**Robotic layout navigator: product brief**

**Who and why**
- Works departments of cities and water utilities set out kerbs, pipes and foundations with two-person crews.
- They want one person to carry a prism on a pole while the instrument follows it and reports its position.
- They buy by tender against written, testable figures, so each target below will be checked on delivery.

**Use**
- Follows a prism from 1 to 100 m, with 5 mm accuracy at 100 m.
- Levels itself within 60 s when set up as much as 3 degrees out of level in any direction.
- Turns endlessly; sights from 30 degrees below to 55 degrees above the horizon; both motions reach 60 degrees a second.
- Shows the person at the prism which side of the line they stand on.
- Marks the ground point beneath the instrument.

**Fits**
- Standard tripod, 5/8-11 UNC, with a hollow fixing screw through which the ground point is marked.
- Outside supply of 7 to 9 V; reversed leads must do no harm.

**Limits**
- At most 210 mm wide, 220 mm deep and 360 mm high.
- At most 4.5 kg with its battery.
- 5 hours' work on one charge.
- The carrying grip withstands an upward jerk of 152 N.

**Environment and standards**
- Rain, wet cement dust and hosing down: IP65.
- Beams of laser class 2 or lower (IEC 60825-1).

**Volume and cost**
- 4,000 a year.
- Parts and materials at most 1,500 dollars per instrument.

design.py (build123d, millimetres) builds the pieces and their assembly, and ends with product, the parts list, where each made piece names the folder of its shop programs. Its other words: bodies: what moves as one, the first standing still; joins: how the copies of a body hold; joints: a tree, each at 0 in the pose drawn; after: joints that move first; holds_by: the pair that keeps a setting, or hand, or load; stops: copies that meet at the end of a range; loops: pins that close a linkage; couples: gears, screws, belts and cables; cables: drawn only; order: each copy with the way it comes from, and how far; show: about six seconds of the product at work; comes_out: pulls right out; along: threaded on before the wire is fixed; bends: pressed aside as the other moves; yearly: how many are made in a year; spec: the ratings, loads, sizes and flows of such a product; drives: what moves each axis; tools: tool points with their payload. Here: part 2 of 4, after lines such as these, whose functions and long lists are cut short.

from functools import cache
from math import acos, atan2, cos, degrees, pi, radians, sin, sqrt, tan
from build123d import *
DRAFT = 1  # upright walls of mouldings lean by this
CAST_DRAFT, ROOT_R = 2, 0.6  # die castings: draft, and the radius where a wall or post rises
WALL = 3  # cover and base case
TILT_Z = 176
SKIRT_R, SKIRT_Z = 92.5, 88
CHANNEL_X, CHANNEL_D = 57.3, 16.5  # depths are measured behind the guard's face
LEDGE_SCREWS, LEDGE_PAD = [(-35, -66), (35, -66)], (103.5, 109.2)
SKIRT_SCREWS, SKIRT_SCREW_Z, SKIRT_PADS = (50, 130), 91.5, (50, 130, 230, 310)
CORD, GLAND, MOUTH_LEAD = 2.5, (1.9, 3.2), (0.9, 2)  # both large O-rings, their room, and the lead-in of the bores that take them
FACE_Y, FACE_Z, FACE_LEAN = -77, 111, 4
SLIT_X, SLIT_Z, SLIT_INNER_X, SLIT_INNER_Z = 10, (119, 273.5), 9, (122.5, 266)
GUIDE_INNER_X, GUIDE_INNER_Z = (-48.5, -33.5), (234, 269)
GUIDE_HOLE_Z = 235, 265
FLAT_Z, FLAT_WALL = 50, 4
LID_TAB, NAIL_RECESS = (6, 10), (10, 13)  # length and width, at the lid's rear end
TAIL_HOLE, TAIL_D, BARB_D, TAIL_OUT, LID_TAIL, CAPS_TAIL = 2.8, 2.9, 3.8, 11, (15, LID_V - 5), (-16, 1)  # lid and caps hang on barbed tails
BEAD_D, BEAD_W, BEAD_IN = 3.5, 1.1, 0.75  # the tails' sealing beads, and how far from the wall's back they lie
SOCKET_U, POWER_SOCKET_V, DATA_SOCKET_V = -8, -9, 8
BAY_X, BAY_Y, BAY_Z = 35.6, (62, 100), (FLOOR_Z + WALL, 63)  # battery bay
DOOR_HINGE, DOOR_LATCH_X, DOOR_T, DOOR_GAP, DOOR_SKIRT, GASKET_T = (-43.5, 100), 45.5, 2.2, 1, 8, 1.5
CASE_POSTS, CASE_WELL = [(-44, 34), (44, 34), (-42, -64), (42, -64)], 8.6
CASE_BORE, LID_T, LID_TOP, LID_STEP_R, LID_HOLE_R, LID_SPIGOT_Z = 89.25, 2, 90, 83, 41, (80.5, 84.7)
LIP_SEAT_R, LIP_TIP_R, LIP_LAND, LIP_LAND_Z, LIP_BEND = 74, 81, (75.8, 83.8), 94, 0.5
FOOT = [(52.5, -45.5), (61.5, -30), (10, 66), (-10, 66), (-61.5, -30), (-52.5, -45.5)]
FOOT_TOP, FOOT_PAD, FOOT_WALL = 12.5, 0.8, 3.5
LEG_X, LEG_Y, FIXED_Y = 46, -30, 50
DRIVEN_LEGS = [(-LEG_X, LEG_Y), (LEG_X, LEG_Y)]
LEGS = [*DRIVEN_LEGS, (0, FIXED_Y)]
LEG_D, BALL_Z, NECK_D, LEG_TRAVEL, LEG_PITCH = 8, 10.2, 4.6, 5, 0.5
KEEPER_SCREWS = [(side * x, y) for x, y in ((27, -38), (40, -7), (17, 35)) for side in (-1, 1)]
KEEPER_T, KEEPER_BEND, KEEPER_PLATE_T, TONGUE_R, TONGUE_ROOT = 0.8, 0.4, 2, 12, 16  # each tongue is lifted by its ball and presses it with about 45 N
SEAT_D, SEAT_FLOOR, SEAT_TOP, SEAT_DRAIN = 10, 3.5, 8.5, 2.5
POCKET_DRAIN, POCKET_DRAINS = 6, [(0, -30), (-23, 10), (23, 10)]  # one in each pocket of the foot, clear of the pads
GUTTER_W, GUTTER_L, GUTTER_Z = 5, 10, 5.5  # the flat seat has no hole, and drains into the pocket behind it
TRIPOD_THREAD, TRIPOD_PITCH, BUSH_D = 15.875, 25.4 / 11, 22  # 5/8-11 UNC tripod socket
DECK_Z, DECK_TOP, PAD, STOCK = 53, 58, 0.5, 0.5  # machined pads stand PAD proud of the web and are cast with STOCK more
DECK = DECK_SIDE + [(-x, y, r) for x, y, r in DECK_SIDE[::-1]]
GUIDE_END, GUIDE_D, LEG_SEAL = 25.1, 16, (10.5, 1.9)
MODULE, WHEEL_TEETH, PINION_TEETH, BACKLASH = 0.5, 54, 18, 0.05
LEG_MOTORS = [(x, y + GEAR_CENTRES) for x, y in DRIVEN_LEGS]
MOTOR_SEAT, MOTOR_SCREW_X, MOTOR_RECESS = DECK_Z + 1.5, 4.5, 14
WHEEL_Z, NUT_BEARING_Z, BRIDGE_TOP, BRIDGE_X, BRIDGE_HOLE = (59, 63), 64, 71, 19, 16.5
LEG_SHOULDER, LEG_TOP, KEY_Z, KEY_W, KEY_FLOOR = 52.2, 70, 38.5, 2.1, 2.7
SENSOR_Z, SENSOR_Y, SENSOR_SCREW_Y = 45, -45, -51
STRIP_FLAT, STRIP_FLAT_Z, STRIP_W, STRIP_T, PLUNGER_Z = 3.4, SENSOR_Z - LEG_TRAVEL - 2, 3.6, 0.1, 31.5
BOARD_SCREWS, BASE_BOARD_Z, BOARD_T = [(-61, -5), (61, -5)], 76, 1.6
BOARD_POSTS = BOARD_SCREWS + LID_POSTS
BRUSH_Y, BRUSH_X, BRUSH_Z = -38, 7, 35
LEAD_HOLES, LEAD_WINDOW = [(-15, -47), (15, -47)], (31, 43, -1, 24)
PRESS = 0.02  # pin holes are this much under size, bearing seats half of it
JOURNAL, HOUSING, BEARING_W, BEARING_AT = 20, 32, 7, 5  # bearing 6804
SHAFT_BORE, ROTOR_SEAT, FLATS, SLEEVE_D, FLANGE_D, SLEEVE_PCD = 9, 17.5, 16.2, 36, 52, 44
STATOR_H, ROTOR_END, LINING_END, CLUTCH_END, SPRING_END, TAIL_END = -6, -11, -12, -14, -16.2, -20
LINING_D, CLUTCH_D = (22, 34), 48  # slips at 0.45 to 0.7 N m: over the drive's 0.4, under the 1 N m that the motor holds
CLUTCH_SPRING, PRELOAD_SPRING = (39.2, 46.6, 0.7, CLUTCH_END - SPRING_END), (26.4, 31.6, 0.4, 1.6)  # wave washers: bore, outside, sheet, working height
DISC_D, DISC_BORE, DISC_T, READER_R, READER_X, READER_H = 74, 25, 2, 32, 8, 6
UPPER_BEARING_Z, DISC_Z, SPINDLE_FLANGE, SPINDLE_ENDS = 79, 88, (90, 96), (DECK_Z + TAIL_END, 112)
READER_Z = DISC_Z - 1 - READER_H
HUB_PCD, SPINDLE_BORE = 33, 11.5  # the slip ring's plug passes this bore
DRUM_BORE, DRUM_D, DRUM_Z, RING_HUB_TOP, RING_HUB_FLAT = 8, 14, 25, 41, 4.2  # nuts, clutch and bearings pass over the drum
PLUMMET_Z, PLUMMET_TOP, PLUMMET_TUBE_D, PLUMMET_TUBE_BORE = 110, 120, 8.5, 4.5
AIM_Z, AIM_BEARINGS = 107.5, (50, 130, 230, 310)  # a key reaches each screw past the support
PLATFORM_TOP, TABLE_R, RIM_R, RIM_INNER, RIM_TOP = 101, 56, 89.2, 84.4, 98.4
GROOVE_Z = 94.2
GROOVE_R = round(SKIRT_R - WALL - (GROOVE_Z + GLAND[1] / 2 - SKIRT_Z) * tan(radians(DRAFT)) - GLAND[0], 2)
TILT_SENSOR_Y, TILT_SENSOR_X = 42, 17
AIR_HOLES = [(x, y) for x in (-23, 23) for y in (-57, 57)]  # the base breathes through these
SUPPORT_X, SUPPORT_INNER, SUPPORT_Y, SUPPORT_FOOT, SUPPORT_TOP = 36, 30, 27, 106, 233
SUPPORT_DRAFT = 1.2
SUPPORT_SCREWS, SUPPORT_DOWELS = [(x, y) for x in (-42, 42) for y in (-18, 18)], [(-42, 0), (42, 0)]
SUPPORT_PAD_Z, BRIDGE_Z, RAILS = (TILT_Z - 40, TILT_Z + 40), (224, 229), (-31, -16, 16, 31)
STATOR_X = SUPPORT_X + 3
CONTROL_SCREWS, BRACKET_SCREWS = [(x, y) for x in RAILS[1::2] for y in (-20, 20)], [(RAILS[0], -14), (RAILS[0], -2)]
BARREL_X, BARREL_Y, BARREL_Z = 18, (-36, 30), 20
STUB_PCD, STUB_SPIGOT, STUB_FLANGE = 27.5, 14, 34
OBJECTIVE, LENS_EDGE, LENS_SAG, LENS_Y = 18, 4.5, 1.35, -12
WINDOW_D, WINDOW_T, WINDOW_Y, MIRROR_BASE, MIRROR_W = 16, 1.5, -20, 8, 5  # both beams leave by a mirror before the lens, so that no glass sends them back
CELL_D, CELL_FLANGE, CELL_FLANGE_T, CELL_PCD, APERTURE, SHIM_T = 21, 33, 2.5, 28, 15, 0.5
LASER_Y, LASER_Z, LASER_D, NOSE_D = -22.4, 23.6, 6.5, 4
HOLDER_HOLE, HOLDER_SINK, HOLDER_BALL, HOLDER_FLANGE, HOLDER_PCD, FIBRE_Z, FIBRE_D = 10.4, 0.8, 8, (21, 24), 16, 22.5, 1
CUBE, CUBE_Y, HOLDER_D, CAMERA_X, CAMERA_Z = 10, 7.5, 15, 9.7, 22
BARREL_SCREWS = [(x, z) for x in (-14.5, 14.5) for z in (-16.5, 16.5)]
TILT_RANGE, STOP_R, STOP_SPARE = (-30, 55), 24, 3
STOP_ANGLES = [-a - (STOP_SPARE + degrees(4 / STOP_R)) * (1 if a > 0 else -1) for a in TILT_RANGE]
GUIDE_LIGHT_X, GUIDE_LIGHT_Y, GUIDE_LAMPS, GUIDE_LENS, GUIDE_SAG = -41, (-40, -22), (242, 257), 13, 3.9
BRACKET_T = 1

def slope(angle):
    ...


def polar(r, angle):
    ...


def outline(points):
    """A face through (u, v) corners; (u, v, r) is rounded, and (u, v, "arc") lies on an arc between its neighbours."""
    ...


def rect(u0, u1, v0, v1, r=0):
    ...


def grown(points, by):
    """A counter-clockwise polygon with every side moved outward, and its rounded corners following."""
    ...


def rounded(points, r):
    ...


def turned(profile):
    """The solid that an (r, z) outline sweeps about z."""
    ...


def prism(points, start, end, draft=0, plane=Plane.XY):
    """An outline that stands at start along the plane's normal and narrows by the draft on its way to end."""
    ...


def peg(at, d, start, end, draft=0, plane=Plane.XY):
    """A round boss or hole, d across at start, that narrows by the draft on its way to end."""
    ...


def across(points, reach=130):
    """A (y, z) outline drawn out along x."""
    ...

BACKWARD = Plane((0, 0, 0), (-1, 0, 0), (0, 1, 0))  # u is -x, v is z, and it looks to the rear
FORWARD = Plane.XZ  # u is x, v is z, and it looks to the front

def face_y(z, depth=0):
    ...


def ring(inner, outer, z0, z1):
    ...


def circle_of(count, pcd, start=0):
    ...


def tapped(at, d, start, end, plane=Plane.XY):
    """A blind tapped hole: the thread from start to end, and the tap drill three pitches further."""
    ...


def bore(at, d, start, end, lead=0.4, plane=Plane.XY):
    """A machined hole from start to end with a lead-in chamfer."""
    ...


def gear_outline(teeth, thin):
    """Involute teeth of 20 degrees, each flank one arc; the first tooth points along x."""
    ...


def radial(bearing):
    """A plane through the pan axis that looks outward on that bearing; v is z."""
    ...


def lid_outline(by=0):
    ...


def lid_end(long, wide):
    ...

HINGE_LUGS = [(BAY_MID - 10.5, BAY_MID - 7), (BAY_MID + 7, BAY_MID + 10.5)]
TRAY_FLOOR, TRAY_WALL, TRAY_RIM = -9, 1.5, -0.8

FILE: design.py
def tail(at, root, wall):
    """A rubber tether that slides snugly in its hole, until its barb meets the back of the wall; at each end of its way a bead seals the hole."""
    barb = wall - TAIL_OUT
    beads = [point for z in (barb + BEAD_IN, wall + BEAD_IN) for point in ((TAIL_D / 2, z - BEAD_W / 2), (BEAD_D / 2, z, "arc"), (TAIL_D / 2, z + BEAD_W / 2))]
    return Pos(*at) * turned([(0, barb - 2.5), (1, barb - 2.5), (BARB_D / 2, barb - 0.5), (BARB_D / 2, barb), (TAIL_D / 2, barb), *beads, (TAIL_D / 2, root), (0, root)])


@cache
def make_switch_lid():
    with BuildPart() as lid:
        with BuildSketch(Plane.XY.offset(TRAY_RIM)):
            add([outline(lid_outline(-0.1)), outline(lid_end(*LID_TAB))])
        extrude(amount=1.4)
        fillet(lid.edges().group_by(Axis.Z)[-1], 0.6)
        add(prism(lid_outline(-2.15 - TRAY_WALL), TRAY_RIM, TRAY_RIM - 3.5, DRAFT).cut(prism(lid_outline(-4 - TRAY_WALL), TRAY_RIM, TRAY_RIM - 4)))  # plugs into the tray
        add(tail(LID_TAIL, TRAY_RIM, TRAY_FLOOR - TRAY_WALL))
    return lid.part


SOCKET_SEAT, STRAP_W, CAP_MOUTH = -1, (4.8, 6), 1
SOCKET_CAPS = [(POWER_SOCKET_V, 12, 17.5, 10), (DATA_SOCKET_V, 8, 13.5, 7)]  # height, nose, head, top


@cache
def make_socket_caps():
    with BuildPart() as caps:
        with BuildSketch(Plane.XY.offset(STRAP_W[0])):
            with Locations((SOCKET_U, (POWER_SOCKET_V - 12.5 + DATA_SOCKET_V) / 2)):
                SlotOverall(DATA_SOCKET_V - POWER_SOCKET_V + 12.5, 5, rotation=90)  # strap and pull tab
            with Locations(((SOCKET_U + CAPS_TAIL[0]) / 2, CAPS_TAIL[1])):
                SlotCenterToCenter(SOCKET_U - CAPS_TAIL[0], 5)
        extrude(amount=STRAP_W[1] - STRAP_W[0])
        for v, nose, head, top in SOCKET_CAPS:
            add(Pos(SOCKET_U, v) * turned([(0, CAP_MOUTH), (nose / 2 + 1.1, CAP_MOUTH), (nose / 2 + 1.2, STRAP_W[0]), (head / 2, STRAP_W[0]), (head / 2 - 0.1, top, 0.8), (0, top)]))
            add(peg((SOCKET_U, v), nose - 0.5, CAP_MOUTH, top - 1.8), mode=Mode.SUBTRACT)
        add(tail(CAPS_TAIL, STRAP_W[0], -FLAT_WALL))
    return caps.part


DOOR_Y, DOOR_X = BAY_Y[1] + DOOR_GAP, BAY_X + 2.4
DOOR_Z = BAY_Z[0] - WALL - 2.6, BAY_Z[1] + WALL + 2.6
DOOR_PLATE = rect(-DOOR_X, DOOR_X, *DOOR_Z, 4)
GASKET = rect(-DOOR_X, DOOR_X, BAY_Z[0] - 2.6, BAY_Z[1] + 2.6, 4)
GASKET_WINDOWS = [rect(*sorted((side * 3, side * (DOOR_X - 4))), BAY_Z[0] + 1.4, BAY_Z[1] - 1.4, 2) for side in (-1, 1)]
KNUCKLES = [(HINGE_LUGS[0][1] + 0.3, HINGE_LUGS[0][1] + 6.3), (HINGE_LUGS[1][0] - 6.3, HINGE_LUGS[1][0] - 0.3)]


@cache
def make_battery_door(drilled=True):  # hinged at the left, shut by a quarter-turn latch
    u, y = -DOOR_HINGE[0], DOOR_HINGE[1]
    with BuildPart() as door:
        with BuildSketch(BACKWARD.offset(DOOR_Y)):
            add(outline(DOOR_PLATE))
            add(outline(rect(BAY_X, u + 2.3, KNUCKLES[0][0], KNUCKLES[1][1])))
        extrude(amount=DOOR_T)
        add([prism(rect(4 - DOOR_X, DOOR_X - 4, z, z + 2), DOOR_Y, DOOR_Y - DOOR_SKIRT, DRAFT, BACKWARD) for z in (DOOR_Z[0], DOOR_Z[1] - 2)])  # skirts keep it flat on the gasket
        add([prism([(-u - 2.2, DOOR_Y), (-u - 2.1, y - 2.2, 1.8), (-u + 2.1, y - 2.2, 1.8), (-u + 2.2, DOOR_Y)], z0, z1) & prism(rect(u - 5, u + 5, z0, z1), DOOR_Y, y - 3, DRAFT, BACKWARD) for z0, z1 in KNUCKLES])
        if drilled:
            add([peg(DOOR_HINGE, 2.2, z0 - 1, z1 + 1) for z0, z1 in KNUCKLES], mode=Mode.SUBTRACT)
    return door.part


LATCH_D, LATCH_BAR, LATCH_SHOULDER, LATCH_FLOOR, LATCH_STOP = 13, (-10, 11.5, 4), 4, 3.25, 1.25
LATCH_NOSE = DOOR_GAP + DOOR_T  # heights over its boss
LATCH_RAMP, LATCH_TOP = LATCH_NOSE + 0.8, LATCH_NOSE + 2.5


@cache
def make_door_latch():  # stays on the case; its ramped nose swings over the door, and its skirt stops on the boss's web
    tail_end, nose, half = LATCH_BAR
    with BuildPart() as latch:
        add(prism([(-1.2, LATCH_NOSE), (1.2, LATCH_NOSE), (half, LATCH_RAMP), (half, LATCH_TOP, 0.6), (-half, LATCH_TOP, 0.6), (-half, LATCH_RAMP)], tail_end, nose, plane=Plane.YZ))
        add(prism(rect(tail_end, nose, -half - 0.5, half + 0.5, 3), 0, LATCH_TOP), mode=Mode.INTERSECT)
        add([peg((0, 0), LATCH_D, LATCH_RAMP, -2, DRAFT), peg((0, 0), LATCH_D, LATCH_RAMP, LATCH_TOP, 3)])
        add([peg((0, 0), 8.4, -2, 0), prism(rect(-LATCH_STOP, LATCH_D, -LATCH_D, LATCH_STOP), -2, 0)], mode=Mode.SUBTRACT)
        add([peg((0, 0), d, z, LATCH_TOP) for d, z in ((4.2, -1), (6.1, LATCH_FLOOR), (7.8, LATCH_SHOULDER - 0.1))], mode=Mode.SUBTRACT)  # the screw's head takes the gasket's push, and the spring only brakes
    return latch.part


def sheet(thickness, points, holes=(), windows=()):
    """A flat piece on z = 0 with round holes (x, y, d) and shaped windows."""
    with BuildPart() as piece:
        with BuildSketch():
            add(outline(points))
            for x, y, d in holes:
                with Locations((x, y)):
                    Circle(d / 2, mode=Mode.SUBTRACT)
            for window in windows:
                add(outline(window), mode=Mode.SUBTRACT)
        extrude(amount=thickness)
    return piece.part


def disc(d):
    return [(d / 2, 0), (0, d / 2, "arc"), (-d / 2, 0), (0, -d / 2, "arc")]


@cache
def make_door_gasket():  # its rim seals the bay, and its bar holds the battery on the contacts
    return sheet(GASKET_T, GASKET, windows=GASKET_WINDOWS)


GLASS_X, GLASS_Z, GLASS_T, TAPE_T, LINER = 14, (114.5, 267.8), 2, 0.8, 6.5
SLIT_HIGH = GLASS_Z[1] - GLASS_Z[0]
WINDOW_THROAT = rect(-SLIT_INNER_X, SLIT_INNER_X, SLIT_INNER_Z[0] - GLASS_Z[0] + 0.8, SLIT_INNER_Z[1] - GLASS_Z[0] - 1, 1)
GLASS_PLANE = Plane((0, face_y(GLASS_Z[0], CHANNEL_D + WALL), GLASS_Z[0]), (-1, 0, 0), (0, 1, -slope(FACE_LEAN)))  # the cover's inside front wall; u is -x, v runs up it


@cache
def make_window_seal():
    """The bed of the slit's glass, with a lip that lines the collar against stray light."""
    with BuildPart() as seal:
        extrude(outline(rect(-GLASS_X, GLASS_X, 0, SLIT_HIGH, 1)), TAPE_T)
        add(prism(grown(WINDOW_THROAT, 0.7), 0, -LINER, 0.6))
        add(prism(grown(WINDOW_THROAT, -0.2), -LINER, TAPE_T, 0.6), mode=Mode.SUBTRACT)
    return seal.part


@cache
def make_guide_window():
    return sheet(1.5, rect(-GUIDE_INNER_X[1] - 3, -GUIDE_INNER_X[0] + 2.5, GUIDE_HOLE_Z[0] - 3 - GLASS_Z[0], GUIDE_HOLE_Z[1] + 2.8 - GLASS_Z[0], 2))


@cache
def make_plummet_window():
    return sheet(1, disc(12))


# ---------------------------------------------------------------- Foot and levelling

# The balls stand in a cone, in a vee and on a flat: no play and no strain at any tilt
VEE_TURN = degrees(atan2(LEG_X, FIXED_Y - LEG_Y))  # the way in which a ball creeps as its leg runs
SEAT_APEX = BALL_Z - LEG_D / sqrt(2)
BUSH_FLANGE = 25, 10.5
KEEPER_SEAT, KEEPER_THREAD, KEEPER_BORE, KEEPER_FRONT = 3.3, 2, 2.4, -40.5


@cache
def foot_casting():
    with BuildPart() as foot:
        add(prism(rounded(FOOT, 3), FOOT_TOP, FOOT_PAD, 1.5))
        add([prism(rounded(grown(FOOT, -0.4), 2.6), FOOT_PAD, -STOCK, 3) & peg((1.2 * x, 1.2 * y), 42, FOOT_PAD, -1, 5) for x, y in LEGS])  # three pads
        bosses = [peg(at, 17.5, FOOT_PAD, FOOT_TOP + 1, 3.5) for at in LEGS] + [peg(at, 11.5, FOOT_PAD, FOOT_TOP + 1, 3.5) for at in KEEPER_SCREWS] + [peg((0, 0), 31.5, FOOT_PAD, FOOT_TOP + 1, 3.5)]
        ribs = [Rot(0, 0, degrees(atan2(y, x))) * prism(rect(10, 75, -2.2, 2.2), FOOT_PAD, FOOT_TOP + 1, 3.5) for x, y in LEGS]
        add(prism(rounded(grown(FOOT, -FOOT_WALL), 3), FOOT_TOP, FOOT_PAD + FOOT_WALL, 3.5).cut(*bosses, *ribs), mode=Mode.SUBTRACT)
        add([peg(at, SEAT_D - 0.7, FOOT_TOP, SEAT_FLOOR + STOCK, 3.5) for at in LEGS], mode=Mode.SUBTRACT)
        add(Pos(*LEGS[1]) * prism(rect(-GUTTER_W / 2, GUTTER_W / 2, 0, GUTTER_L), FOOT_TOP, GUTTER_Z, 3.5), mode=Mode.SUBTRACT)
        add([peg(at, POCKET_DRAIN, FOOT_PAD + FOOT_WALL, 0, 5) for at in POCKET_DRAINS], mode=Mode.SUBTRACT)
        add([peg(at, 6.2, FOOT_PAD, KEEPER_SEAT, 5) for at in KEEPER_SCREWS], mode=Mode.SUBTRACT)
        add(peg((0, 0), BUSH_D - 0.8, FOOT_TOP, 0, 3), mode=Mode.SUBTRACT)
    return foot.part


@cache
def make_foot_plate():
    with BuildPart() as foot:
        add(foot_casting())
        split(bisect_by=Plane.XY)
        add([peg(at, SEAT_D + 0.1, SEAT_FLOOR, FOOT_TOP + 1).fuse(peg(at, SEAT_DRAIN, -1, FOOT_TOP)) for at in LEGS], mode=Mode.SUBTRACT)
        add([peg((0, 0), BUSH_D, -1, FOOT_TOP), peg((0, 0), BUSH_FLANGE[0] + 0.4, BUSH_FLANGE[1], FOOT_TOP + 1)], mode=Mode.SUBTRACT)
        add([peg(at, KEEPER_BORE, 0, FOOT_TOP + 1) for at in KEEPER_SCREWS], mode=Mode.SUBTRACT)
    return foot.part


def lathe_piece(outside, inside=((0, None),)):
    """Revolves an outside line (d, z) that runs up the axis, and a bore (d, z) that does too."""
    inner = [(d / 2, z) for d, z in inside] if inside[0][0] else [(0, outside[0][1]), (0, outside[-1][1])]
    points = [(p[0] / 2, *p[1:]) for p in outside] + inner[::-1]
    with BuildPart() as piece:
        revolve(Plane.XZ * outline([p for k, p in enumerate(points) if p != points[k - 1]]), Axis.Z)
    return piece.part


BUSH = [(BUSH_D - 0.8, FOOT_PAD), (BUSH_D + 0.05, FOOT_PAD + 1), (BUSH_D + 0.05, BUSH_FLANGE[1]), (BUSH_FLANGE[0], BUSH_FLANGE[1]), (BUSH_FLANGE[0], FOOT_TOP - 0.2)]


@cache
def make_tripod_bush():  # 5/8-11 UNC, open for the plummet
    return lathe_piece(BUSH, [(TRIPOD_THREAD, BUSH[0][1]), (TRIPOD_THREAD, BUSH[-1][1])])


SEAT_BLANK, FLAT_SEAT = ([(SEAT_D - 0.6, SEAT_FLOOR), (SEAT_D, SEAT_FLOOR + 0.3), (SEAT_D, top)] for top in (SEAT_TOP, BALL_Z - LEG_D / 2))
SEAT_CONE = [(SEAT_DRAIN, SEAT_FLOOR), (SEAT_DRAIN, SEAT_APEX + SEAT_DRAIN / 2), (2 * (SEAT_TOP - SEAT_APEX), SEAT_TOP)]


@cache
def make_cone_seat():  # hardened
    return lathe_piece(SEAT_BLANK, SEAT_CONE)


@cache
def make_vee_seat():  # hardened
    with BuildPart() as seat:
        add(lathe_piece(SEAT_BLANK, [(SEAT_DRAIN, SEAT_FLOOR), (SEAT_DRAIN, SEAT_TOP)]))
        add(across([(0, SEAT_APEX), (SEAT_D, SEAT_APEX + SEAT_D), (-SEAT_D, SEAT_APEX + SEAT_D)], SEAT_D), mode=Mode.SUBTRACT)
    return seat.part


@cache
def make_flat_seat():  # hardened
    return lathe_piece(FLAT_SEAT)


KEEPER_SLOT, KEEPER_SHIFT = round(2 * sqrt((LEG_D / 2) ** 2 - (FOOT_TOP + KEEPER_BEND - BALL_Z) ** 2), 1), 4.6


def keyhole(x, y):
    """The slot that holds a leg's ball down, and the hole through which the ball comes."""
    w, r = KEEPER_SLOT / 2, LEG_D / 2 + 0.4
    neck = KEEPER_SHIFT - sqrt(r * r - w * w)
    return [(x - w, y - 0.3), (x, y - 0.3 - w, "arc"), (x + w, y - 0.3), (x + w, y + neck), (x, y + KEEPER_SHIFT + r, "arc"), (x - w, y + neck)]


KEEPER = rounded(grown(FOOT, -2), 3)


AT_LEGS = [Location(at, degrees(atan2(at[1], at[0]))) for at in LEGS]  # x points outward
TONGUE_SLIT, KEEPER_CORNER, KEEPER_HOLE = 1.5, rect(-5, 30, -25, 25), 18


@cache
def make_keeper():  # a spring plate, as in a tribrach: three tongues press the balls into their seats and hold the foot on
    with BuildPart() as keeper:
        with BuildSketch():
            add(outline(KEEPER))
            add([place * outline(KEEPER_CORNER) for place in AT_LEGS], mode=Mode.SUBTRACT)
            add([place * outline([(-TONGUE_ROOT, -TONGUE_R), (0, -TONGUE_R), (TONGUE_R, 0, "arc"), (0, TONGUE_R), (-TONGUE_ROOT, TONGUE_R)]) for place in AT_LEGS])
            with Locations(*(place * Pos(TONGUE_SLIT / 2 - TONGUE_ROOT / 2, side * (TONGUE_R + TONGUE_SLIT / 2)) for place in AT_LEGS for side in (-1, 1))):
                SlotCenterToCenter(TONGUE_ROOT, TONGUE_SLIT, mode=Mode.SUBTRACT)
            add([outline(keyhole(*at)) for at in LEGS], mode=Mode.SUBTRACT)
            with Locations(*KEEPER_SCREWS):
                Circle(KEEPER_BORE / 2, mode=Mode.SUBTRACT)
            Circle(KEEPER_HOLE / 2, mode=Mode.SUBTRACT)
        extrude(amount=KEEPER_T)
    return keeper.part


@cache
def make_keeper_plate(drilled=True):  # clamps the keeper up to the roots of its tongues, and takes the screws
    notch = rect(-TONGUE_ROOT, 10, -TONGUE_R - TONGUE_SLIT, TONGUE_R + TONGUE_SLIT, 2)
    with BuildPart() as plate:
        add(sheet(KEEPER_PLATE_T, KEEPER, [(0, 0, KEEPER_HOLE), *((*at, KEEPER_THREAD) for at in KEEPER_SCREWS if drilled)]))
        split(bisect_by=BACKWARD.offset(KEEPER_FRONT))  # the case comes down here when both legs are in
        add([place * prism(cut, -1, KEEPER_PLATE_T + 1) for place in AT_LEGS for cut in (KEEPER_CORNER, notch)], mode=Mode.SUBTRACT)
    return plate.part


BALL_END = polar(LEG_D / 2, 45)[0]  # the ball runs out in a cone of 45 degrees
LEG_SHANK = LEG_D - 0.03
LEG_BALL = [(0, BALL_Z - LEG_D / 2), (LEG_D, BALL_Z, "arc"), (2 * BALL_END, BALL_Z + BALL_END), (NECK_D, BALL_Z + 2 * BALL_END - NECK_D / 2), (NECK_D, 16.8), (LEG_SHANK, 18.5)]
FIXED_LEG = [*LEG_BALL, (LEG_SHANK, DECK_Z - 0.5), (LEG_SHANK - 1, DECK_Z)]
DRIVEN_LEG = [*LEG_BALL, (LEG_SHANK, LEG_SHOULDER - 0.4), (LEG_SHANK - 0.8, LEG_SHOULDER), (6, LEG_SHOULDER), (6, LEG_TOP - 0.4), (5.2, LEG_TOP)]


@cache
def make_fixed_leg():  # the body tips about its ball
    with BuildPart() as leg:
        add(lathe_piece(FIXED_LEG))
        add(tapped((0, 0), 4, DECK_Z, DECK_Z - 9), mode=Mode.SUBTRACT)
    return leg.part


@cache
def make_driven_leg():  # slides in its guide and cannot turn
    with BuildPart() as leg:
        add(lathe_piece(DRIVEN_LEG))
        with BuildSketch(Plane.YZ.offset(KEY_FLOOR)):  # keyway, whose ends stop the travel
            with Locations((0, KEY_Z)):
                SlotCenterToCenter(2 * LEG_TRAVEL, KEY_W, rotation=90)
        extrude(amount=LEG_D, mode=Mode.SUBTRACT)
        add(prism(rect(-LEG_D, -STRIP_FLAT, -LEG_D, LEG_D), STRIP_FLAT_Z, LEG_SHOULDER), mode=Mode.SUBTRACT)  # for the limit strip
    return leg.part


LIMIT_STRIP = [(-LEG_TRAVEL, -STRIP_W / 2), (0, -STRIP_W / 2), (0, -STRIP_W / 4), (LEG_TRAVEL, -STRIP_W / 4), (LEG_TRAVEL, STRIP_W / 4), (0, STRIP_W / 4), (0, STRIP_W / 2), (-LEG_TRAVEL, STRIP_W / 2)]


@cache
def make_limit_strip():  # matt black: the sensor reads dark over one half of the travel, grey over the other, and bright steel in the last millimetre
    return sheet(STRIP_T, LIMIT_STRIP)


WHEEL_D = MODULE * (WHEEL_TEETH + 2)
NUT = [(12, DECK_TOP + 0.7), (12, WHEEL_Z[0]), (WHEEL_D, WHEEL_Z[0]), (WHEEL_D, WHEEL_Z[1]), (12, WHEEL_Z[1]), (12, NUT_BEARING_Z), (10 + PRESS / 2, NUT_BEARING_Z), (10 + PRESS / 2, NUT_BEARING_Z + 4.6), (9.2, NUT_BEARING_Z + 5)]


@cache
def make_geared_nut():  # turns on the spot and drives its leg
    with BuildPart() as nut:
        add(lathe_piece([(min(d, 12), z) for d, z in NUT if d != WHEEL_D], [(6, NUT[0][1]), (6, NUT[-1][1])]))
        add(prism(gear_outline(WHEEL_TEETH, BACKLASH), *WHEEL_Z).cut(peg((0, 0), 8, 0, 100)))
    return nut.part


PINION_Z, PINION_HUB, PINION_BORE = (WHEEL_Z[0] - 0.5, WHEEL_Z[1] + 0.5), (5.6, MOTOR_SEAT + 0.3), (2.91, 0.955)  # the D bore is 0.09 tight on the motor's shaft


@cache
def make_pinion():
    r, flat = PINION_BORE[0] / 2, PINION_BORE[1]
    with BuildPart() as pinion:
        extrude(Plane.XY.offset(PINION_Z[0]) * outline(gear_outline(PINION_TEETH, BACKLASH)), PINION_Z[1] - PINION_Z[0])
        add(peg((0, 0), PINION_HUB[0], PINION_Z[0], PINION_HUB[1], DRAFT))
        add(prism([(sqrt(r * r - flat * flat), flat), (-sqrt(r * r - flat * flat), flat), (0, -r, "arc")], PINION_HUB[1], PINION_Z[1]), mode=Mode.SUBTRACT)
    return pinion.part


@cache
def bridge_casting():
    with BuildPart() as bridge:
        add(peg((0, 0), 26, BRIDGE_TOP, NUT_BEARING_Z, CAST_DRAFT))
        add(prism(rect(-BRIDGE_X, BRIDGE_X, -3.6, 3.6), BRIDGE_TOP, BRIDGE_TOP - 4.5, 2.5))
        add([peg((x, 0), 7.8, BRIDGE_TOP, DECK_TOP - STOCK, CAST_DRAFT) for x in (-BRIDGE_X, BRIDGE_X)])
        add(peg((0, 0), 18.3, NUT_BEARING_Z, NUT_BEARING_Z + 4.6, 4).fuse(peg((0, 0), 16, NUT_BEARING_Z + 4, BRIDGE_TOP + 1, 4)), mode=Mode.SUBTRACT)
    return bridge.part


@cache
def make_nut_bridge():  # carries the nut's bearing, and with it the instrument's weight
    with BuildPart() as bridge:
        add(bridge_casting())
        split(bisect_by=Plane.XY.offset(DECK_TOP))
        add(bore((0, 0), 19 - PRESS / 2, NUT_BEARING_Z, NUT_BEARING_Z + 5), mode=Mode.SUBTRACT)  # bearing 6800
        add([peg((x, 0), d, DECK_TOP - 1, BRIDGE_TOP + 1) for x, d in ((-BRIDGE_X, 3.4), (0, BRIDGE_HOLE), (BRIDGE_X, 3.4))], mode=Mode.SUBTRACT)
    return bridge.part


WEB = DECK_Z + PAD, DECK_TOP - PAD
BRIDGE_SCREWS = [(x + side * BRIDGE_X, y) for x, y in DRIVEN_LEGS for side in (-1, 1)]
READER_POSTS = [(x, y) for y in (-READER_R, READER_R) for x in (-READER_X, READER_X)]
BRUSH_POSTS = [(-BRUSH_X, BRUSH_Y), (BRUSH_X, BRUSH_Y)]
SENSOR_SCREWS = [(x + side * 3.5, SENSOR_SCREW_Y) for x, y in DRIVEN_LEGS for side in (-1, 1)]
MOTOR_SCREWS = [(x + side * MOTOR_SCREW_X, y) for x, y in LEG_MOTORS for side in (-1, 1)]
STATOR_SCREWS = circle_of(4, SLEEVE_PCD)
TOP_PADS = [((0, 0), 53), *((at, 14) for at in LEGS), *((at, 9) for at in BRIDGE_SCREWS)]
LOW_PADS = [((0, 0), 50), *((at, 16) for at in LEG_MOTORS)]

def plate_body(stock):
    """The levelling plate with that much stock on its pads and posts."""
    with BuildPart() as plate:
        add(prism(DECK, WEB[0], WEB[1], 2.5))
        add([peg(at, d, WEB[1], DECK_TOP + stock, 10) for at, d in TOP_PADS])
        add([peg(at, d, WEB[0], DECK_Z - stock, 10) for at, d in LOW_PADS])
        add([*(peg(at, GUIDE_D - 0.6, WEB[0], GUIDE_END - stock, 1.2) for at in LEGS), *(peg(at, 7, WEB[1], BASE_BOARD_Z + stock, 1.5) for at in BOARD_POSTS),
             *(peg(at, 6.2, WEB[1], READER_Z + stock, 1.5) for at in READER_POSTS), *(peg(at, 6.2, WEB[0], BRUSH_Z - stock, 1.5) for at in BRUSH_POSTS)])
        fillet([e for e in plate.edges(Select.LAST) if e.is_closed and WEB[0] - 0.1 < e.center().Z < WEB[1] + 0.1], ROOT_R)
        add([peg(at, 7.5, WEB[1], WEB[1] + 3, 3) for at in CASE_POSTS] + [peg(at, 7.5, WEB[0], WEB[0] - 3, 3) for at in BRIDGE_SCREWS])
        window = prism(rect(*LEAD_WINDOW, 3), WEB[0], WEB[1], 5)
        add([*(peg(at, 15, WEB[0], WEB[1], 5) for at in LEAD_HOLES), window, window.mirror(Plane.YZ)], mode=Mode.SUBTRACT)
    return plate.part


@cache
def plate_casting():
    with BuildPart() as plate:
        add(plate_body(STOCK))
        add(peg((0, 0), SLEEVE_D - 0.8, DECK_Z - STOCK, DECK_TOP + STOCK, 4), mode=Mode.SUBTRACT)
        add([peg(at, LEG_D - 0.6, GUIDE_END - STOCK, DECK_Z - 2, 1.9) for at in LEGS], mode=Mode.SUBTRACT)
    return plate.part


@cache
def make_levelling_plate():  # the chassis of the base
    with BuildPart() as plate:
        add(plate_body(0))
        add(bore((0, 0), SLEEVE_D, DECK_TOP, DECK_Z - 1), mode=Mode.SUBTRACT)
        add([peg(at, LEG_D, GUIDE_END - 1, DECK_TOP + 1) for at in DRIVEN_LEGS], mode=Mode.SUBTRACT)
        add([peg(LEGS[2], LEG_D, GUIDE_END - 1, DECK_Z), peg(LEGS[2], 4.5, DECK_Z - 1, DECK_TOP + 1)], mode=Mode.SUBTRACT)
        add([peg(at, LEG_SEAL[0], GUIDE_END - 1, GUIDE_END + LEG_SEAL[1]) for at in LEGS], mode=Mode.SUBTRACT)
        add([peg(at, MOTOR_RECESS, MOTOR_SEAT, DECK_TOP + 1) for at in LEG_MOTORS], mode=Mode.SUBTRACT)
        for spots, d in ((LEG_MOTORS, 4.2), (MOTOR_SCREWS, 1.8), (STATOR_SCREWS, 3.4), (BRIDGE_SCREWS, 3), (CASE_POSTS, 3), (SENSOR_SCREWS, 2)):
            add([peg(at, d, DECK_Z - 4, DECK_TOP + 4) for at in spots], mode=Mode.SUBTRACT)
        add([tapped(at, 3, BASE_BOARD_Z, BASE_BOARD_Z - 8) for at in BOARD_POSTS], mode=Mode.SUBTRACT)
        add([tapped(at, 2, READER_Z, READER_Z - 5) for at in READER_POSTS] + [tapped(at, 2, BRUSH_Z, BRUSH_Z + 6) for at in BRUSH_POSTS], mode=Mode.SUBTRACT)
        add([peg((x, KEY_Z), 2 - PRESS, -y, -10 - y, plane=FORWARD) for x, y in DRIVEN_LEGS], mode=Mode.SUBTRACT)  # guide pins
        add([peg((y, PLUNGER_Z), 4, x, x * (1 + 10 / LEG_X), plane=Plane.YZ) for x, y in DRIVEN_LEGS], mode=Mode.SUBTRACT)  # ball plungers take up the guides' play
        add([peg((x, SENSOR_Z), 4, -y, 10 - y, plane=FORWARD) for x, y in DRIVEN_LEGS], mode=Mode.SUBTRACT)  # the sensors look through these
    return plate.part


def angle_bracket(width, foot, upright, foot_holes, upright_holes):
    """A bent strip: the foot lies on z = 0 and runs along +y from the upright's outer face, which is y = 0. Holes are (x, distance, d)."""
    t = BRACKET_T
    with BuildPart() as bracket:
        add(prism([(0, 0, 2 * t), (foot, 0), (foot, t), (t, t, t), (t, upright), (0, upright)], -width / 2, width / 2, plane=Plane.YZ))
        add([peg((x, y), d, -1, t + 1) for x, y, d in foot_holes], mode=Mode.SUBTRACT)
        add([peg((x, z), d, 1, -t - 1, plane=FORWARD) for x, z, d in upright_holes], mode=Mode.SUBTRACT)
    return bracket.part


SENSOR_BRACKET = 13, 10.5, 16, [(x, SENSOR_Y + BRACKET_T - SENSOR_SCREW_Y, 2.4) for x in (-3.5, 3.5)], [(0, WEB[0] - SENSOR_Z + 4, 2.4)]


@cache
def make_sensor_bracket():
    return angle_bracket(*SENSOR_BRACKET)


# ---------------------------------------------------------------- Pan and tilt axes

SHAFT_TAIL = [(15, TAIL_END), (16, TAIL_END + 0.5), (16, SPRING_END + 0.2), (14.6, SPRING_END + 0.2), (14.6, CLUTCH_END - 0.3), (ROTOR_SEAT - 0.6, CLUTCH_END - 0.3), (ROTOR_SEAT - 0.02, CLUTCH_END), (ROTOR_SEAT - 0.02, -1),
              (18, -1), (19, -0.5), (19, 4), (17.6, 4), (17.6, 5.5), (JOURNAL - 0.6, 5.5), (JOURNAL, 5.8)]  # M16 x 1 for the clutch nut, M19 x 1 for the bearing nut
UPPER = UPPER_BEARING_Z - DECK_Z
SPINDLE = [*SHAFT_TAIL, (JOURNAL, UPPER + BEARING_W), (23.5, UPPER + BEARING_W), (23.5, DISC_Z - DECK_Z - 0.5), (DISC_BORE - 0.6, DISC_Z - DECK_Z - 0.5),
           (DISC_BORE - 0.06, DISC_Z - DECK_Z - 0.2), (DISC_BORE - 0.06, SPINDLE_FLANGE[0] - DECK_Z), (42, SPINDLE_FLANGE[0] - DECK_Z), (42, SPINDLE_FLANGE[1] - DECK_Z), (JOURNAL - 0.02, SPINDLE_FLANGE[1] - DECK_Z),
           (JOURNAL - 0.02, SPINDLE_ENDS[1] - DECK_Z - 0.6), (JOURNAL - 1.2, SPINDLE_ENDS[1] - DECK_Z)]
STUB_END = STATOR_X - BARREL_X
STUB = [*SHAFT_TAIL, (JOURNAL, BEARING_AT + BEARING_W), (22.6, BEARING_AT + BEARING_W), (22.6, STUB_END - 3), (STUB_FLANGE, STUB_END - 3), (STUB_FLANGE, STUB_END), (STUB_SPIGOT - 0.02, STUB_END), (STUB_SPIGOT - 0.02, STUB_END + 2.1), (STUB_SPIGOT - 0.8, STUB_END + 2.5)]
HUB_SCREWS, HUB_DOWEL, STUB_SCREWS = circle_of(4, HUB_PCD, 45), polar(HUB_PCD / 2, -90), circle_of(4, STUB_PCD, 45)
FLATS_Z = CLUTCH_END - 1, ROTOR_END + 0.5


def drive_flats():
    return [prism(rect(-10, 10, *sorted((side * FLATS / 2, side * 12))), *FLATS_Z) for side in (-1, 1)]


@cache
def make_pan_spindle():  # hollow for the plummet beam and the leads
    with BuildPart() as spindle:
        add(lathe_piece(SPINDLE, [(SPINDLE_BORE, SPINDLE[0][1]), (SPINDLE_BORE, SPINDLE[-1][1])]))
        add(drive_flats(), mode=Mode.SUBTRACT)
        low, high = (z - DECK_Z for z in SPINDLE_FLANGE)
        add([*(peg(at, 4, low, high) for at in HUB_SCREWS), peg(HUB_DOWEL, 3 - PRESS, low, high)], mode=Mode.SUBTRACT)
        add([peg((0, AIM_Z - DECK_Z), 3, 0, JOURNAL, plane=radial(a)) for a in AIM_BEARINGS], mode=Mode.SUBTRACT)  # the plummet's aiming screws
    return spindle.part


PIVOT_MOUTH = 7.4
PIVOT_Z = RING_HUB_TOP - PIVOT_MOUTH / 2 + PLUMMET_TUBE_D / sqrt(2)
RING_HUB = ([(DRUM_BORE - 0.8, DRUM_Z), (DRUM_BORE - 0.04, DRUM_Z + 0.4), (DRUM_BORE - 0.04, SPINDLE_ENDS[0]), (SPINDLE_BORE - 0.05, SPINDLE_ENDS[0]), (SPINDLE_BORE - 0.05, RING_HUB_TOP - 0.5), (SPINDLE_BORE - 1, RING_HUB_TOP)],
            [(4, DRUM_Z), (4, RING_HUB_TOP - PIVOT_MOUTH / 2 + 2), (PIVOT_MOUTH, RING_HUB_TOP)])
PLUMMET_TUBE = ([(PLUMMET_TUBE_BORE, PIVOT_Z - sqrt(PLUMMET_TUBE_D ** 2 - PLUMMET_TUBE_BORE ** 2) / 2), (PLUMMET_TUBE_D / sqrt(2), PIVOT_Z - PLUMMET_TUBE_D / sqrt(8), "arc"), (PLUMMET_TUBE_D, PIVOT_Z), (PLUMMET_TUBE_D, PLUMMET_TOP)],
                [(PLUMMET_TUBE_BORE, PLUMMET_Z), (LASER_D + 0.05, PLUMMET_Z), (LASER_D + 0.05, PLUMMET_TOP)])


@cache
def make_ring_hub():  # carries the slip ring below and the plummet's pivot above; the leads pass its flat
    with BuildPart() as hub:
        add(lathe_piece(*RING_HUB))
        add(prism(rect(RING_HUB_FLAT, 10, -10, 10), DRUM_Z, RING_HUB_TOP), mode=Mode.SUBTRACT)
    return hub.part


@cache
def make_plummet_tube():  # stands on its ball end, 64 below the aiming screws, and keeps the leads out of the beam
    return lathe_piece(*PLUMMET_TUBE)


@cache
def make_stub_shaft():  # one carries the tilt motor, the other the code disc
    with BuildPart() as stub:
        add(lathe_piece(STUB, [(SHAFT_BORE, STUB[0][1]), (SHAFT_BORE, STUB[-1][1])]))
        add(drive_flats(), mode=Mode.SUBTRACT)
        add([peg(at, 2.9, STUB_END - 3, STUB_END) for at in STUB_SCREWS], mode=Mode.SUBTRACT)
    return stub.part


SPIGOT, SEAT = SLEEVE_D - 0.02, HOUSING - PRESS / 2
PAN_SLEEVE = ([(SPIGOT - 0.8, 1), (SPIGOT, 1.4), (SPIGOT, 5), (FLANGE_D, 5), (FLANGE_D, 10), (38, 10), (38, UPPER + BEARING_W - 0.4), (37.2, UPPER + BEARING_W)],
              [(SEAT + 0.8, 1), (SEAT, 1.4), (SEAT, BEARING_AT + BEARING_W), (29, BEARING_AT + BEARING_W), (29, UPPER), (SEAT, UPPER), (SEAT, UPPER + BEARING_W - 0.4), (SEAT + 0.8, UPPER + BEARING_W)])
TILT_SLEEVE, FLOAT_SLEEVE = (([(FLANGE_D, 0), (FLANGE_D, 3), (SPIGOT, 3), (SPIGOT, 12.1), (SPIGOT - 0.8, 12.5)], [(29, 0), (29, shoulder), (seat, shoulder), (seat, 12.1), (seat + 0.8, 12.5)])
                             for seat, shoulder in ((SEAT, BEARING_AT), (HOUSING + PRESS, BEARING_AT - PRELOAD_SPRING[3])))
BEARING_NUT = [(26.4, 0), (27, 0.3), (27, 3), (23, 3), (23, BEARING_AT)], 19, 23, 2  # outside, thread, and circle and size of the spanner's two holes
CLUTCH_NUT = [(CLUTCH_D - 1.6, TAIL_END + 0.3), (CLUTCH_D - 1, TAIL_END + 0.6), (CLUTCH_D - 1, SPRING_END), (CLUTCH_SPRING[0] - 0.4, SPRING_END), (CLUTCH_SPRING[0] - 0.4, SPRING_END + 1.4)], 16, 30, 3
DISC_SEAT = SUPPORT_X + READER_H + 1 - STATOR_X
HUB_SET_Z = -12.5
DISC_HUB = ([(25, -16), (26, -15.5), (26, -9), (34, -9), (34, -DISC_SEAT - DISC_T), (DISC_BORE - 0.06, -DISC_SEAT - DISC_T), (DISC_BORE - 0.06, -1.5), (DISC_BORE - 1, -1)], [(ROTOR_SEAT, -16), (ROTOR_SEAT, -1.2), (ROTOR_SEAT + 0.4, -1)])


@cache
def make_pan_sleeve():  # seats the pan spindle's two bearings
    with BuildPart() as sleeve:
        add(lathe_piece(*PAN_SLEEVE))
        add([peg(at, 3, 5, 10) for at in STATOR_SCREWS], mode=Mode.SUBTRACT)
    return sleeve.part


def flanged_sleeve(outside, inside):
    with BuildPart() as sleeve:
        add(lathe_piece(outside, inside))
        with PolarLocations(SLEEVE_PCD / 2, 4):
            Hole(1.7)
    return sleeve.part


@cache
def make_tilt_sleeve():  # holds the tilt bearing on the motor's side, which locates the barrel
    return flanged_sleeve(*TILT_SLEEVE)


@cache
def make_float_sleeve():  # the other tilt bearing slides in it before a wave washer
    return flanged_sleeve(*FLOAT_SLEEVE)


def ring_nut(outside, d, pcd, pin):
    low, high = outside[0][1], outside[-1][1]
    with BuildPart() as nut:
        add(lathe_piece(outside, [(d, low), (d, high)]))
        add([peg(at, pin, low, low + 2) for at in circle_of(2, pcd)], mode=Mode.SUBTRACT)
    return nut.part


@cache
def make_bearing_nut():  # its nose bears on the inner ring alone
    return ring_nut(*BEARING_NUT)


@cache
def make_clutch_nut():  # sets the spring, whose friction at this radius turns the shaft without the flats' play
    return ring_nut(*CLUTCH_NUT)


@cache
def make_disc_hub():
    with BuildPart() as hub:
        add(lathe_piece(*DISC_HUB))
        add(peg((0, HUB_SET_Z), 3, 0, 20, plane=radial(90)), mode=Mode.SUBTRACT)
    return hub.part


def double_d(d, flats):
    x, y = sqrt(d * d - flats * flats) / 2, flats / 2
    return [(x, -y), (d / 2, 0, "arc"), (x, y), (-x, y), (-d / 2, 0, "arc"), (-x, -y)]


CLUTCH_BORE = double_d(ROTOR_SEAT + 0.2, FLATS + 0.15)


@cache
def make_clutch_plate():  # slips on the rotor when an axis is turned by hand
    return sheet(LINING_END - CLUTCH_END, disc(CLUTCH_D), windows=[CLUTCH_BORE])


@cache
def make_clutch_lining():
    return sheet(ROTOR_END - LINING_END, disc(LINING_D[1]), [(0, 0, LINING_D[0])])


TABLE = SPINDLE_FLANGE[1] + PAD, PLATFORM_TOP - PAD
TILT_SENSOR_SCREWS = [(-TILT_SENSOR_X, TILT_SENSOR_Y), (TILT_SENSOR_X, TILT_SENSOR_Y)]


def platform_body(stock):
    """The platform with that much stock on its pads."""
    land = LIP_LAND_Z - STOCK
    with BuildPart() as platform:
        revolve(Plane.XZ * outline([(0, TABLE[0]), (TABLE_R, TABLE[0]), (LIP_LAND[0], LIP_LAND_Z + PAD), (LIP_LAND[0] + 1, land), (RIM_INNER - 0.3, land), (RIM_INNER, SKIRT_Z), (RIM_R, SKIRT_Z),
                                    (RIM_R - 0.3, RIM_TOP - 0.5), (RIM_R - 0.8, RIM_TOP), (TABLE_R, TABLE[1]), (0, TABLE[1])]), Axis.Z)
        add([Rot(0, 0, a) * prism(rect(42, LIP_SEAT_R - 7, -1.8, 1.8), RIM_TOP - 0.5, LID_TOP + 1.5, 3) for a in range(0, 360, 45)])  # ribs
        bore_of_cover = peg((0, 0), 2 * (SKIRT_R - WALL) - 0.1, SKIRT_Z, GROOVE_Z, DRAFT)
        add([Rot(0, 0, a) * prism(rect(RIM_R - 2, RIM_R + 2, -4, 4), SKIRT_Z, GROOVE_Z, 3) & bore_of_cover for a in SKIRT_PADS])  # centre the cover, and back its screws
        add([peg((0, 0), 44, TABLE[1], PLATFORM_TOP + stock, 10), peg((0, 0), 44, TABLE[0], SPINDLE_FLANGE[1] - stock, 10)])
        add([prism(rect(x - 8, x + 7, -SUPPORT_Y - 1, SUPPORT_Y + 1, 3) if x > 0 else rect(x - 7, x + 8, -SUPPORT_Y - 1, SUPPORT_Y + 1, 3), TABLE[1] - 1, PLATFORM_TOP + stock, 10) for x in (-41, 41)])
        add([peg(at, 7.5, TABLE[1], PLATFORM_TOP + stock, 10) for at in TILT_SENSOR_SCREWS])
        add([peg(at, 7.6, RIM_TOP - 0.5, LEDGE_PAD[0], 3) for at in LEDGE_SCREWS])
        add([peg(at, 7.6, RIM_TOP - 0.5, 92, 3) for at in TILT_SENSOR_SCREWS + SUPPORT_DOWELS] + [peg(at, 8.4, RIM_TOP - 0.5, 91.5, 3) for at in SUPPORT_SCREWS])
        add([peg(at, 7, TABLE[0] - 2, PLATFORM_TOP + 1, 5) for at in AIR_HOLES], mode=Mode.SUBTRACT)
    return platform.part


@cache
def platform_casting():
    with BuildPart() as platform:
        add(platform_body(STOCK))
        add(peg((0, 0), JOURNAL - 0.8, SPINDLE_FLANGE[1] - STOCK, PLATFORM_TOP + STOCK, 4), mode=Mode.SUBTRACT)
    return platform.part


@cache
def make_platform():  # turns on the spindle and carries support and cover
    with BuildPart() as platform:
        add(platform_body(0))
        add(bore((0, 0), JOURNAL, SPINDLE_FLANGE[1], PLATFORM_TOP + 1), mode=Mode.SUBTRACT)
        for spots, d in ((HUB_SCREWS, 4.5), ([HUB_DOWEL], 3.05), (SUPPORT_SCREWS, 4), (SUPPORT_DOWELS, 3 - PRESS), (TILT_SENSOR_SCREWS, 3), (LEDGE_SCREWS, 3)):
            add([peg(at, d, 90, 105) for at in spots], mode=Mode.SUBTRACT)
        add([peg((0, SKIRT_SCREW_Z), 3, RIM_R + 1, RIM_INNER - 1, plane=radial(a)) for a in SKIRT_SCREWS], mode=Mode.SUBTRACT)
        add([ring(2 * GROOVE_R, 2 * SKIRT_R, GROOVE_Z, GROOVE_Z + GLAND[1]), ring(2 * LIP_LAND[0], 2 * LIP_LAND[1], SKIRT_Z, LIP_LAND_Z)], mode=Mode.SUBTRACT)  # the cover's O-ring, and the land for the lip
    return platform.part


SUPPORT_SKIN = STOCK + SUPPORT_Y * slope(SUPPORT_DRAFT)  # stock on machined faces at the parting
READER_SCREWS = [(y, TILT_Z + z) for z in (-READER_R, READER_R) for y in (-READER_X, READER_X)]
SLEEVE_SCREWS = [(y, TILT_Z + z) for y, z in STATOR_SCREWS]
STOP_PINS = [(y, TILT_Z + z) for y, z in (polar(STOP_R, a) for a in STOP_ANGLES)]
FOOT_CLEAR = 35.5  # the feet are milled flat outward from here


@cache
def support_casting():
    floor, top, wall, pad = PLATFORM_TOP - SUPPORT_SKIN, SUPPORT_TOP + SUPPORT_SKIN, SUPPORT_INNER + 4.8, SUPPORT_X + SUPPORT_SKIN
    half = [(0, BRIDGE_Z[0]), (SUPPORT_INNER, BRIDGE_Z[0], 4), (SUPPORT_INNER, floor), (48, floor), (48, SUPPORT_FOOT + SUPPORT_SKIN), (wall, SUPPORT_FOOT + SUPPORT_SKIN, ROOT_R), (wall, SUPPORT_PAD_Z[0] - 4), (pad, SUPPORT_PAD_Z[0]), (pad, SUPPORT_PAD_Z[1]),
            (wall, SUPPORT_PAD_Z[1] + 4), (wall, top), (RAILS[3] - 3.5, top), (RAILS[3] - 3.5, BRIDGE_Z[1], ROOT_R), (RAILS[2] + 3.5, BRIDGE_Z[1], ROOT_R), (RAILS[2] + 3.5, top), (RAILS[2] - 3.5, top), (RAILS[2] - 3.5, BRIDGE_Z[1], ROOT_R)]
    section = half[1:] + [(-p[0], *p[1:]) for p in half[:0:-1]]
    with BuildPart() as support:
        add([prism(section, 0, way * SUPPORT_Y, SUPPORT_DRAFT, FORWARD) for way in (1, -1)])
        add(support_cores(), mode=Mode.SUBTRACT)
    return support.part


def support_cores():
    return [peg((0, TILT_Z), SLEEVE_D - 0.6, side * (SUPPORT_X + 2), side * (SUPPORT_INNER - 1), 3.5, Plane.YZ) for side in (-1, 1)]


@cache
def make_support():  # a portal with both tilt bearings, and rails for board and guide light
    with BuildPart() as support:
        add(support_casting())
        add(prism(rect(-60, 60, -60, 60), PLATFORM_TOP, SUPPORT_TOP), mode=Mode.INTERSECT)
        for side in (-1, 1):
            add([prism(rect(-40, 40, *z), side * x, side * 60, plane=Plane.YZ) for z, x in (((120, 230), SUPPORT_X), ((SUPPORT_FOOT, 118), FOOT_CLEAR))], mode=Mode.SUBTRACT)
            add(bore((0, TILT_Z), SLEEVE_D, side * SUPPORT_X, 0, plane=Plane.YZ), mode=Mode.SUBTRACT)
            add([peg(at, 3, side * 40, side * 25, plane=Plane.YZ) for at in SLEEVE_SCREWS], mode=Mode.SUBTRACT)
        add([peg(at, 2, 40, 25, plane=Plane.YZ) for at in READER_SCREWS] + [peg(at, 3 - PRESS, -40, -25, plane=Plane.YZ) for at in STOP_PINS], mode=Mode.SUBTRACT)
        add([peg(at, d, 95, SUPPORT_FOOT + 1) for spots, d in ((SUPPORT_SCREWS, 4.5), (SUPPORT_DOWELS, 3.05)) for at in spots], mode=Mode.SUBTRACT)
        add([tapped(at, 3, SUPPORT_TOP, SUPPORT_TOP - 5.5) for at in CONTROL_SCREWS + BRACKET_SCREWS], mode=Mode.SUBTRACT)
    return support.part


BARREL_BAND, BARREL_SEATS = 18, ((1, 22), (-1, -10))  # the sides are milled flat this far before and behind the axis, top and bottom from the front to there
CELL_SCREWS, HOLDER_SCREWS = circle_of(3, CELL_PCD, 90), circle_of(3, HOLDER_PCD, -90)
LASER_SCREWS, CAMERA_SCREWS = [(x, LASER_Y + y) for x, y in HOLDER_SCREWS], [(-CAMERA_X, CUBE_Y), (CAMERA_X, CUBE_Y)]


@cache
def barrel_casting():
    front, rear = BARREL_Y
    with BuildPart() as barrel:
        add(prism(rect(-BARREL_X - 1.3, BARREL_X + 1.3, -BARREL_Z - 1.6, BARREL_Z + 1.6, 3), rear + STOCK, front - STOCK, 1.1, BACKWARD))
        add(barrel_core(), mode=Mode.SUBTRACT)
        add(peg((0, 0), CELL_D - 0.8, front - STOCK, front + 5, 3, BACKWARD), mode=Mode.SUBTRACT)
    return barrel.part


def barrel_core():
    half = [(9, 2.2 - BARREL_Z), (14.6, 7.8 - BARREL_Z), (14.6, BARREL_Z - 7.8), (9, BARREL_Z - 2.2)]
    core = prism(half + [(-x, -z) for x, z in half], BARREL_Y[1] + STOCK, BARREL_Y[0] + 4, 1.3, BACKWARD)
    return core.fillet(ROOT_R, core.faces().sort_by(Axis.Y)[0].edges())


@cache
def make_barrel():  # both lasers, the distance meter and the tracking camera share its one axis
    front, rear = BARREL_Y
    with BuildPart() as barrel:
        add(barrel_casting())
        add(prism(rect(-30, 30, front, rear), -40, 40), mode=Mode.INTERSECT)
        for side in (-1, 1):
            add(prism(rect(-BARREL_BAND, BARREL_BAND, -40, 40), side * BARREL_X, side * 30, plane=Plane.YZ), mode=Mode.SUBTRACT)
            add(bore((0, 0), STUB_SPIGOT, side * BARREL_X, side * 10, plane=Plane.YZ), mode=Mode.SUBTRACT)
            add([peg(at, 2.5, side * 20, side * 10, plane=Plane.YZ) for at in STUB_SCREWS], mode=Mode.SUBTRACT)
        for side, end in BARREL_SEATS:
            add([prism(rect(-30, 30, front - 1, end), side * BARREL_Z, side * 40), bore((0, LASER_Y), HOLDER_HOLE, side * BARREL_Z, side * 12, HOLDER_SINK)], mode=Mode.SUBTRACT)
            add([peg(at, 2, side * (BARREL_Z + 1), side * 13) for at in LASER_SCREWS + (CAMERA_SCREWS if side > 0 else [])], mode=Mode.SUBTRACT)
        add(peg((STOP_R, 0), 3 - PRESS, -22, -12, plane=Plane.YZ), mode=Mode.SUBTRACT)
        add([bore((0, 0), CELL_D, front, front + 5, plane=BACKWARD), *(peg(at, 2, front - 1, front + 5, plane=BACKWARD) for at in CELL_SCREWS)], mode=Mode.SUBTRACT)
        add(bore((0, CUBE_Y), HOLDER_D, BARREL_Z, 11), mode=Mode.SUBTRACT)
        add([tapped(at, 2, rear, rear - 5.5, BACKWARD) for at in BARREL_SCREWS], mode=Mode.SUBTRACT)
    return barrel.part


CELL_SEAT = BARREL_Y[0] - SHIM_T
CELL_FACE, LENS_SEAT = CELL_SEAT - CELL_FLANGE_T, round(LENS_Y - LENS_EDGE - LENS_SAG * (1 - ((WINDOW_D + 0.1) / OBJECTIVE) ** 2), 2)
LENS_CELL = ([(CELL_FLANGE, CELL_FACE), (CELL_FLANGE, CELL_SEAT), (CELL_D - 0.04, CELL_SEAT), (CELL_D - 0.04, LENS_Y + 0.5), (CELL_D - 1, LENS_Y + 1)],
             [(APERTURE, CELL_FACE), (APERTURE, WINDOW_Y), (WINDOW_D + 0.1, WINDOW_Y), (WINDOW_D + 0.1, LENS_SEAT), (OBJECTIVE + 0.1, LENS_SEAT), (OBJECTIVE + 0.1, LENS_Y + 1)])
NOSE_HOLE = NOSE_D + 0.6


@cache
def make_lens_cell():  # holds mirror and objective, and walls the outgoing light off from the receiver
    with BuildPart() as cell:
        add(lathe_piece(*LENS_CELL))
        add(peg((0, LASER_Y), NOSE_HOLE, -CELL_D, CELL_D, plane=FORWARD), mode=Mode.SUBTRACT)
        add([peg(at, 2.4, CELL_FACE, CELL_SEAT) for at in CELL_SCREWS], mode=Mode.SUBTRACT)
    return cell.part


@cache
def make_focus_shim():  # its thickness is chosen to focus the objective
    return sheet(SHIM_T, disc(CELL_FLANGE), [(0, 0, CELL_D + 0.4), *((*at, 2.4) for at in CELL_SCREWS)])


HOLDER_PIVOT = BARREL_Z - HOLDER_HOLE / 2 - HOLDER_SINK + HOLDER_BALL * sqrt(2)
HOLDER_SEAT = [(2 * r, HOLDER_PIVOT - z) for z, r in (polar(HOLDER_BALL, a) for a in (35, 45, 55))]
LASER_HOLDER = ([(NOSE_D, APERTURE / 2 + 1), (NOSE_D, 12), (HOLDER_SEAT[0][0], 14.5), HOLDER_SEAT[0], (*HOLDER_SEAT[1], "arc"), HOLDER_SEAT[2], (HOLDER_SEAT[2][0], HOLDER_FLANGE[0]),
                 (HOLDER_PCD + 5, HOLDER_FLANGE[0]), (HOLDER_PCD + 5, HOLDER_FLANGE[1]), (9, HOLDER_FLANGE[1]), (9, LASER_Z + 8)],
                [(2.5, APERTURE / 2 + 1), (2.5, LASER_Z), (LASER_D + 0.05, LASER_Z), (LASER_D + 0.05, LASER_Z + 8)])


@cache
def make_laser_holder():  # three screws rock it on its ball seat to aim the beam; the side hole takes the reference fibre
    with BuildPart() as holder:
        add(lathe_piece(*LASER_HOLDER))
        add([*(peg(at, 2.4, *HOLDER_FLANGE) for at in HOLDER_SCREWS), peg((0, FIBRE_Z), FIBRE_D + 0.1, 0, HOLDER_PCD, plane=BACKWARD)], mode=Mode.SUBTRACT)
    return holder.part


SPLITTER_HOLDER = ([(HOLDER_D - 1, CUBE / 2 - 3), (HOLDER_D - 0.04, CUBE / 2 - 2.5), (HOLDER_D - 0.04, BARREL_Z), (2 * CAMERA_X + 5, BARREL_Z), (2 * CAMERA_X + 5, CAMERA_Z)], [(7, CUBE / 2 - 3), (7, CAMERA_Z)])


@cache
def make_splitter_holder():  # its slot keys the cube, and the camera's two screws key it to the barrel
    with BuildPart() as holder:
        add(lathe_piece(*SPLITTER_HOLDER))
        add(prism(rect(-CUBE / 2 - 0.05, CUBE / 2 + 0.05, -HOLDER_D, HOLDER_D), 0, CUBE / 2), mode=Mode.SUBTRACT)
        add([peg((x, 0), 2.1, BARREL_Z, CAMERA_Z) for x, y in CAMERA_SCREWS], mode=Mode.SUBTRACT)
    return holder.part


FERRULE = [(6.5, 0), (6.5, 6.5), (5.5, 7)], [(5, 0), (5, 3), (FIBRE_D + 0.1, 3), (FIBRE_D + 0.1, 7)]


@cache
def make_fibre_ferrule():
    return lathe_piece(*FERRULE)


GUIDE_EAR_X = RAILS[0] + 1
GUIDE_BRACKET = 8, 25, 30, [(0, y - GUIDE_LIGHT_Y[1], 3.4) for x, y in BRACKET_SCREWS], [(GUIDE_EAR_X - RAILS[0], z - SUPPORT_TOP, 2.5) for z in GUIDE_LAMPS]


@cache
def make_guide_bracket():
    return angle_bracket(*GUIDE_BRACKET)


def lens_window(z, by=0):
    half = GUIDE_LENS / 2 + by
    return rect(-GUIDE_LIGHT_X - half, -GUIDE_LIGHT_X + half, z - half, z + half, 1)
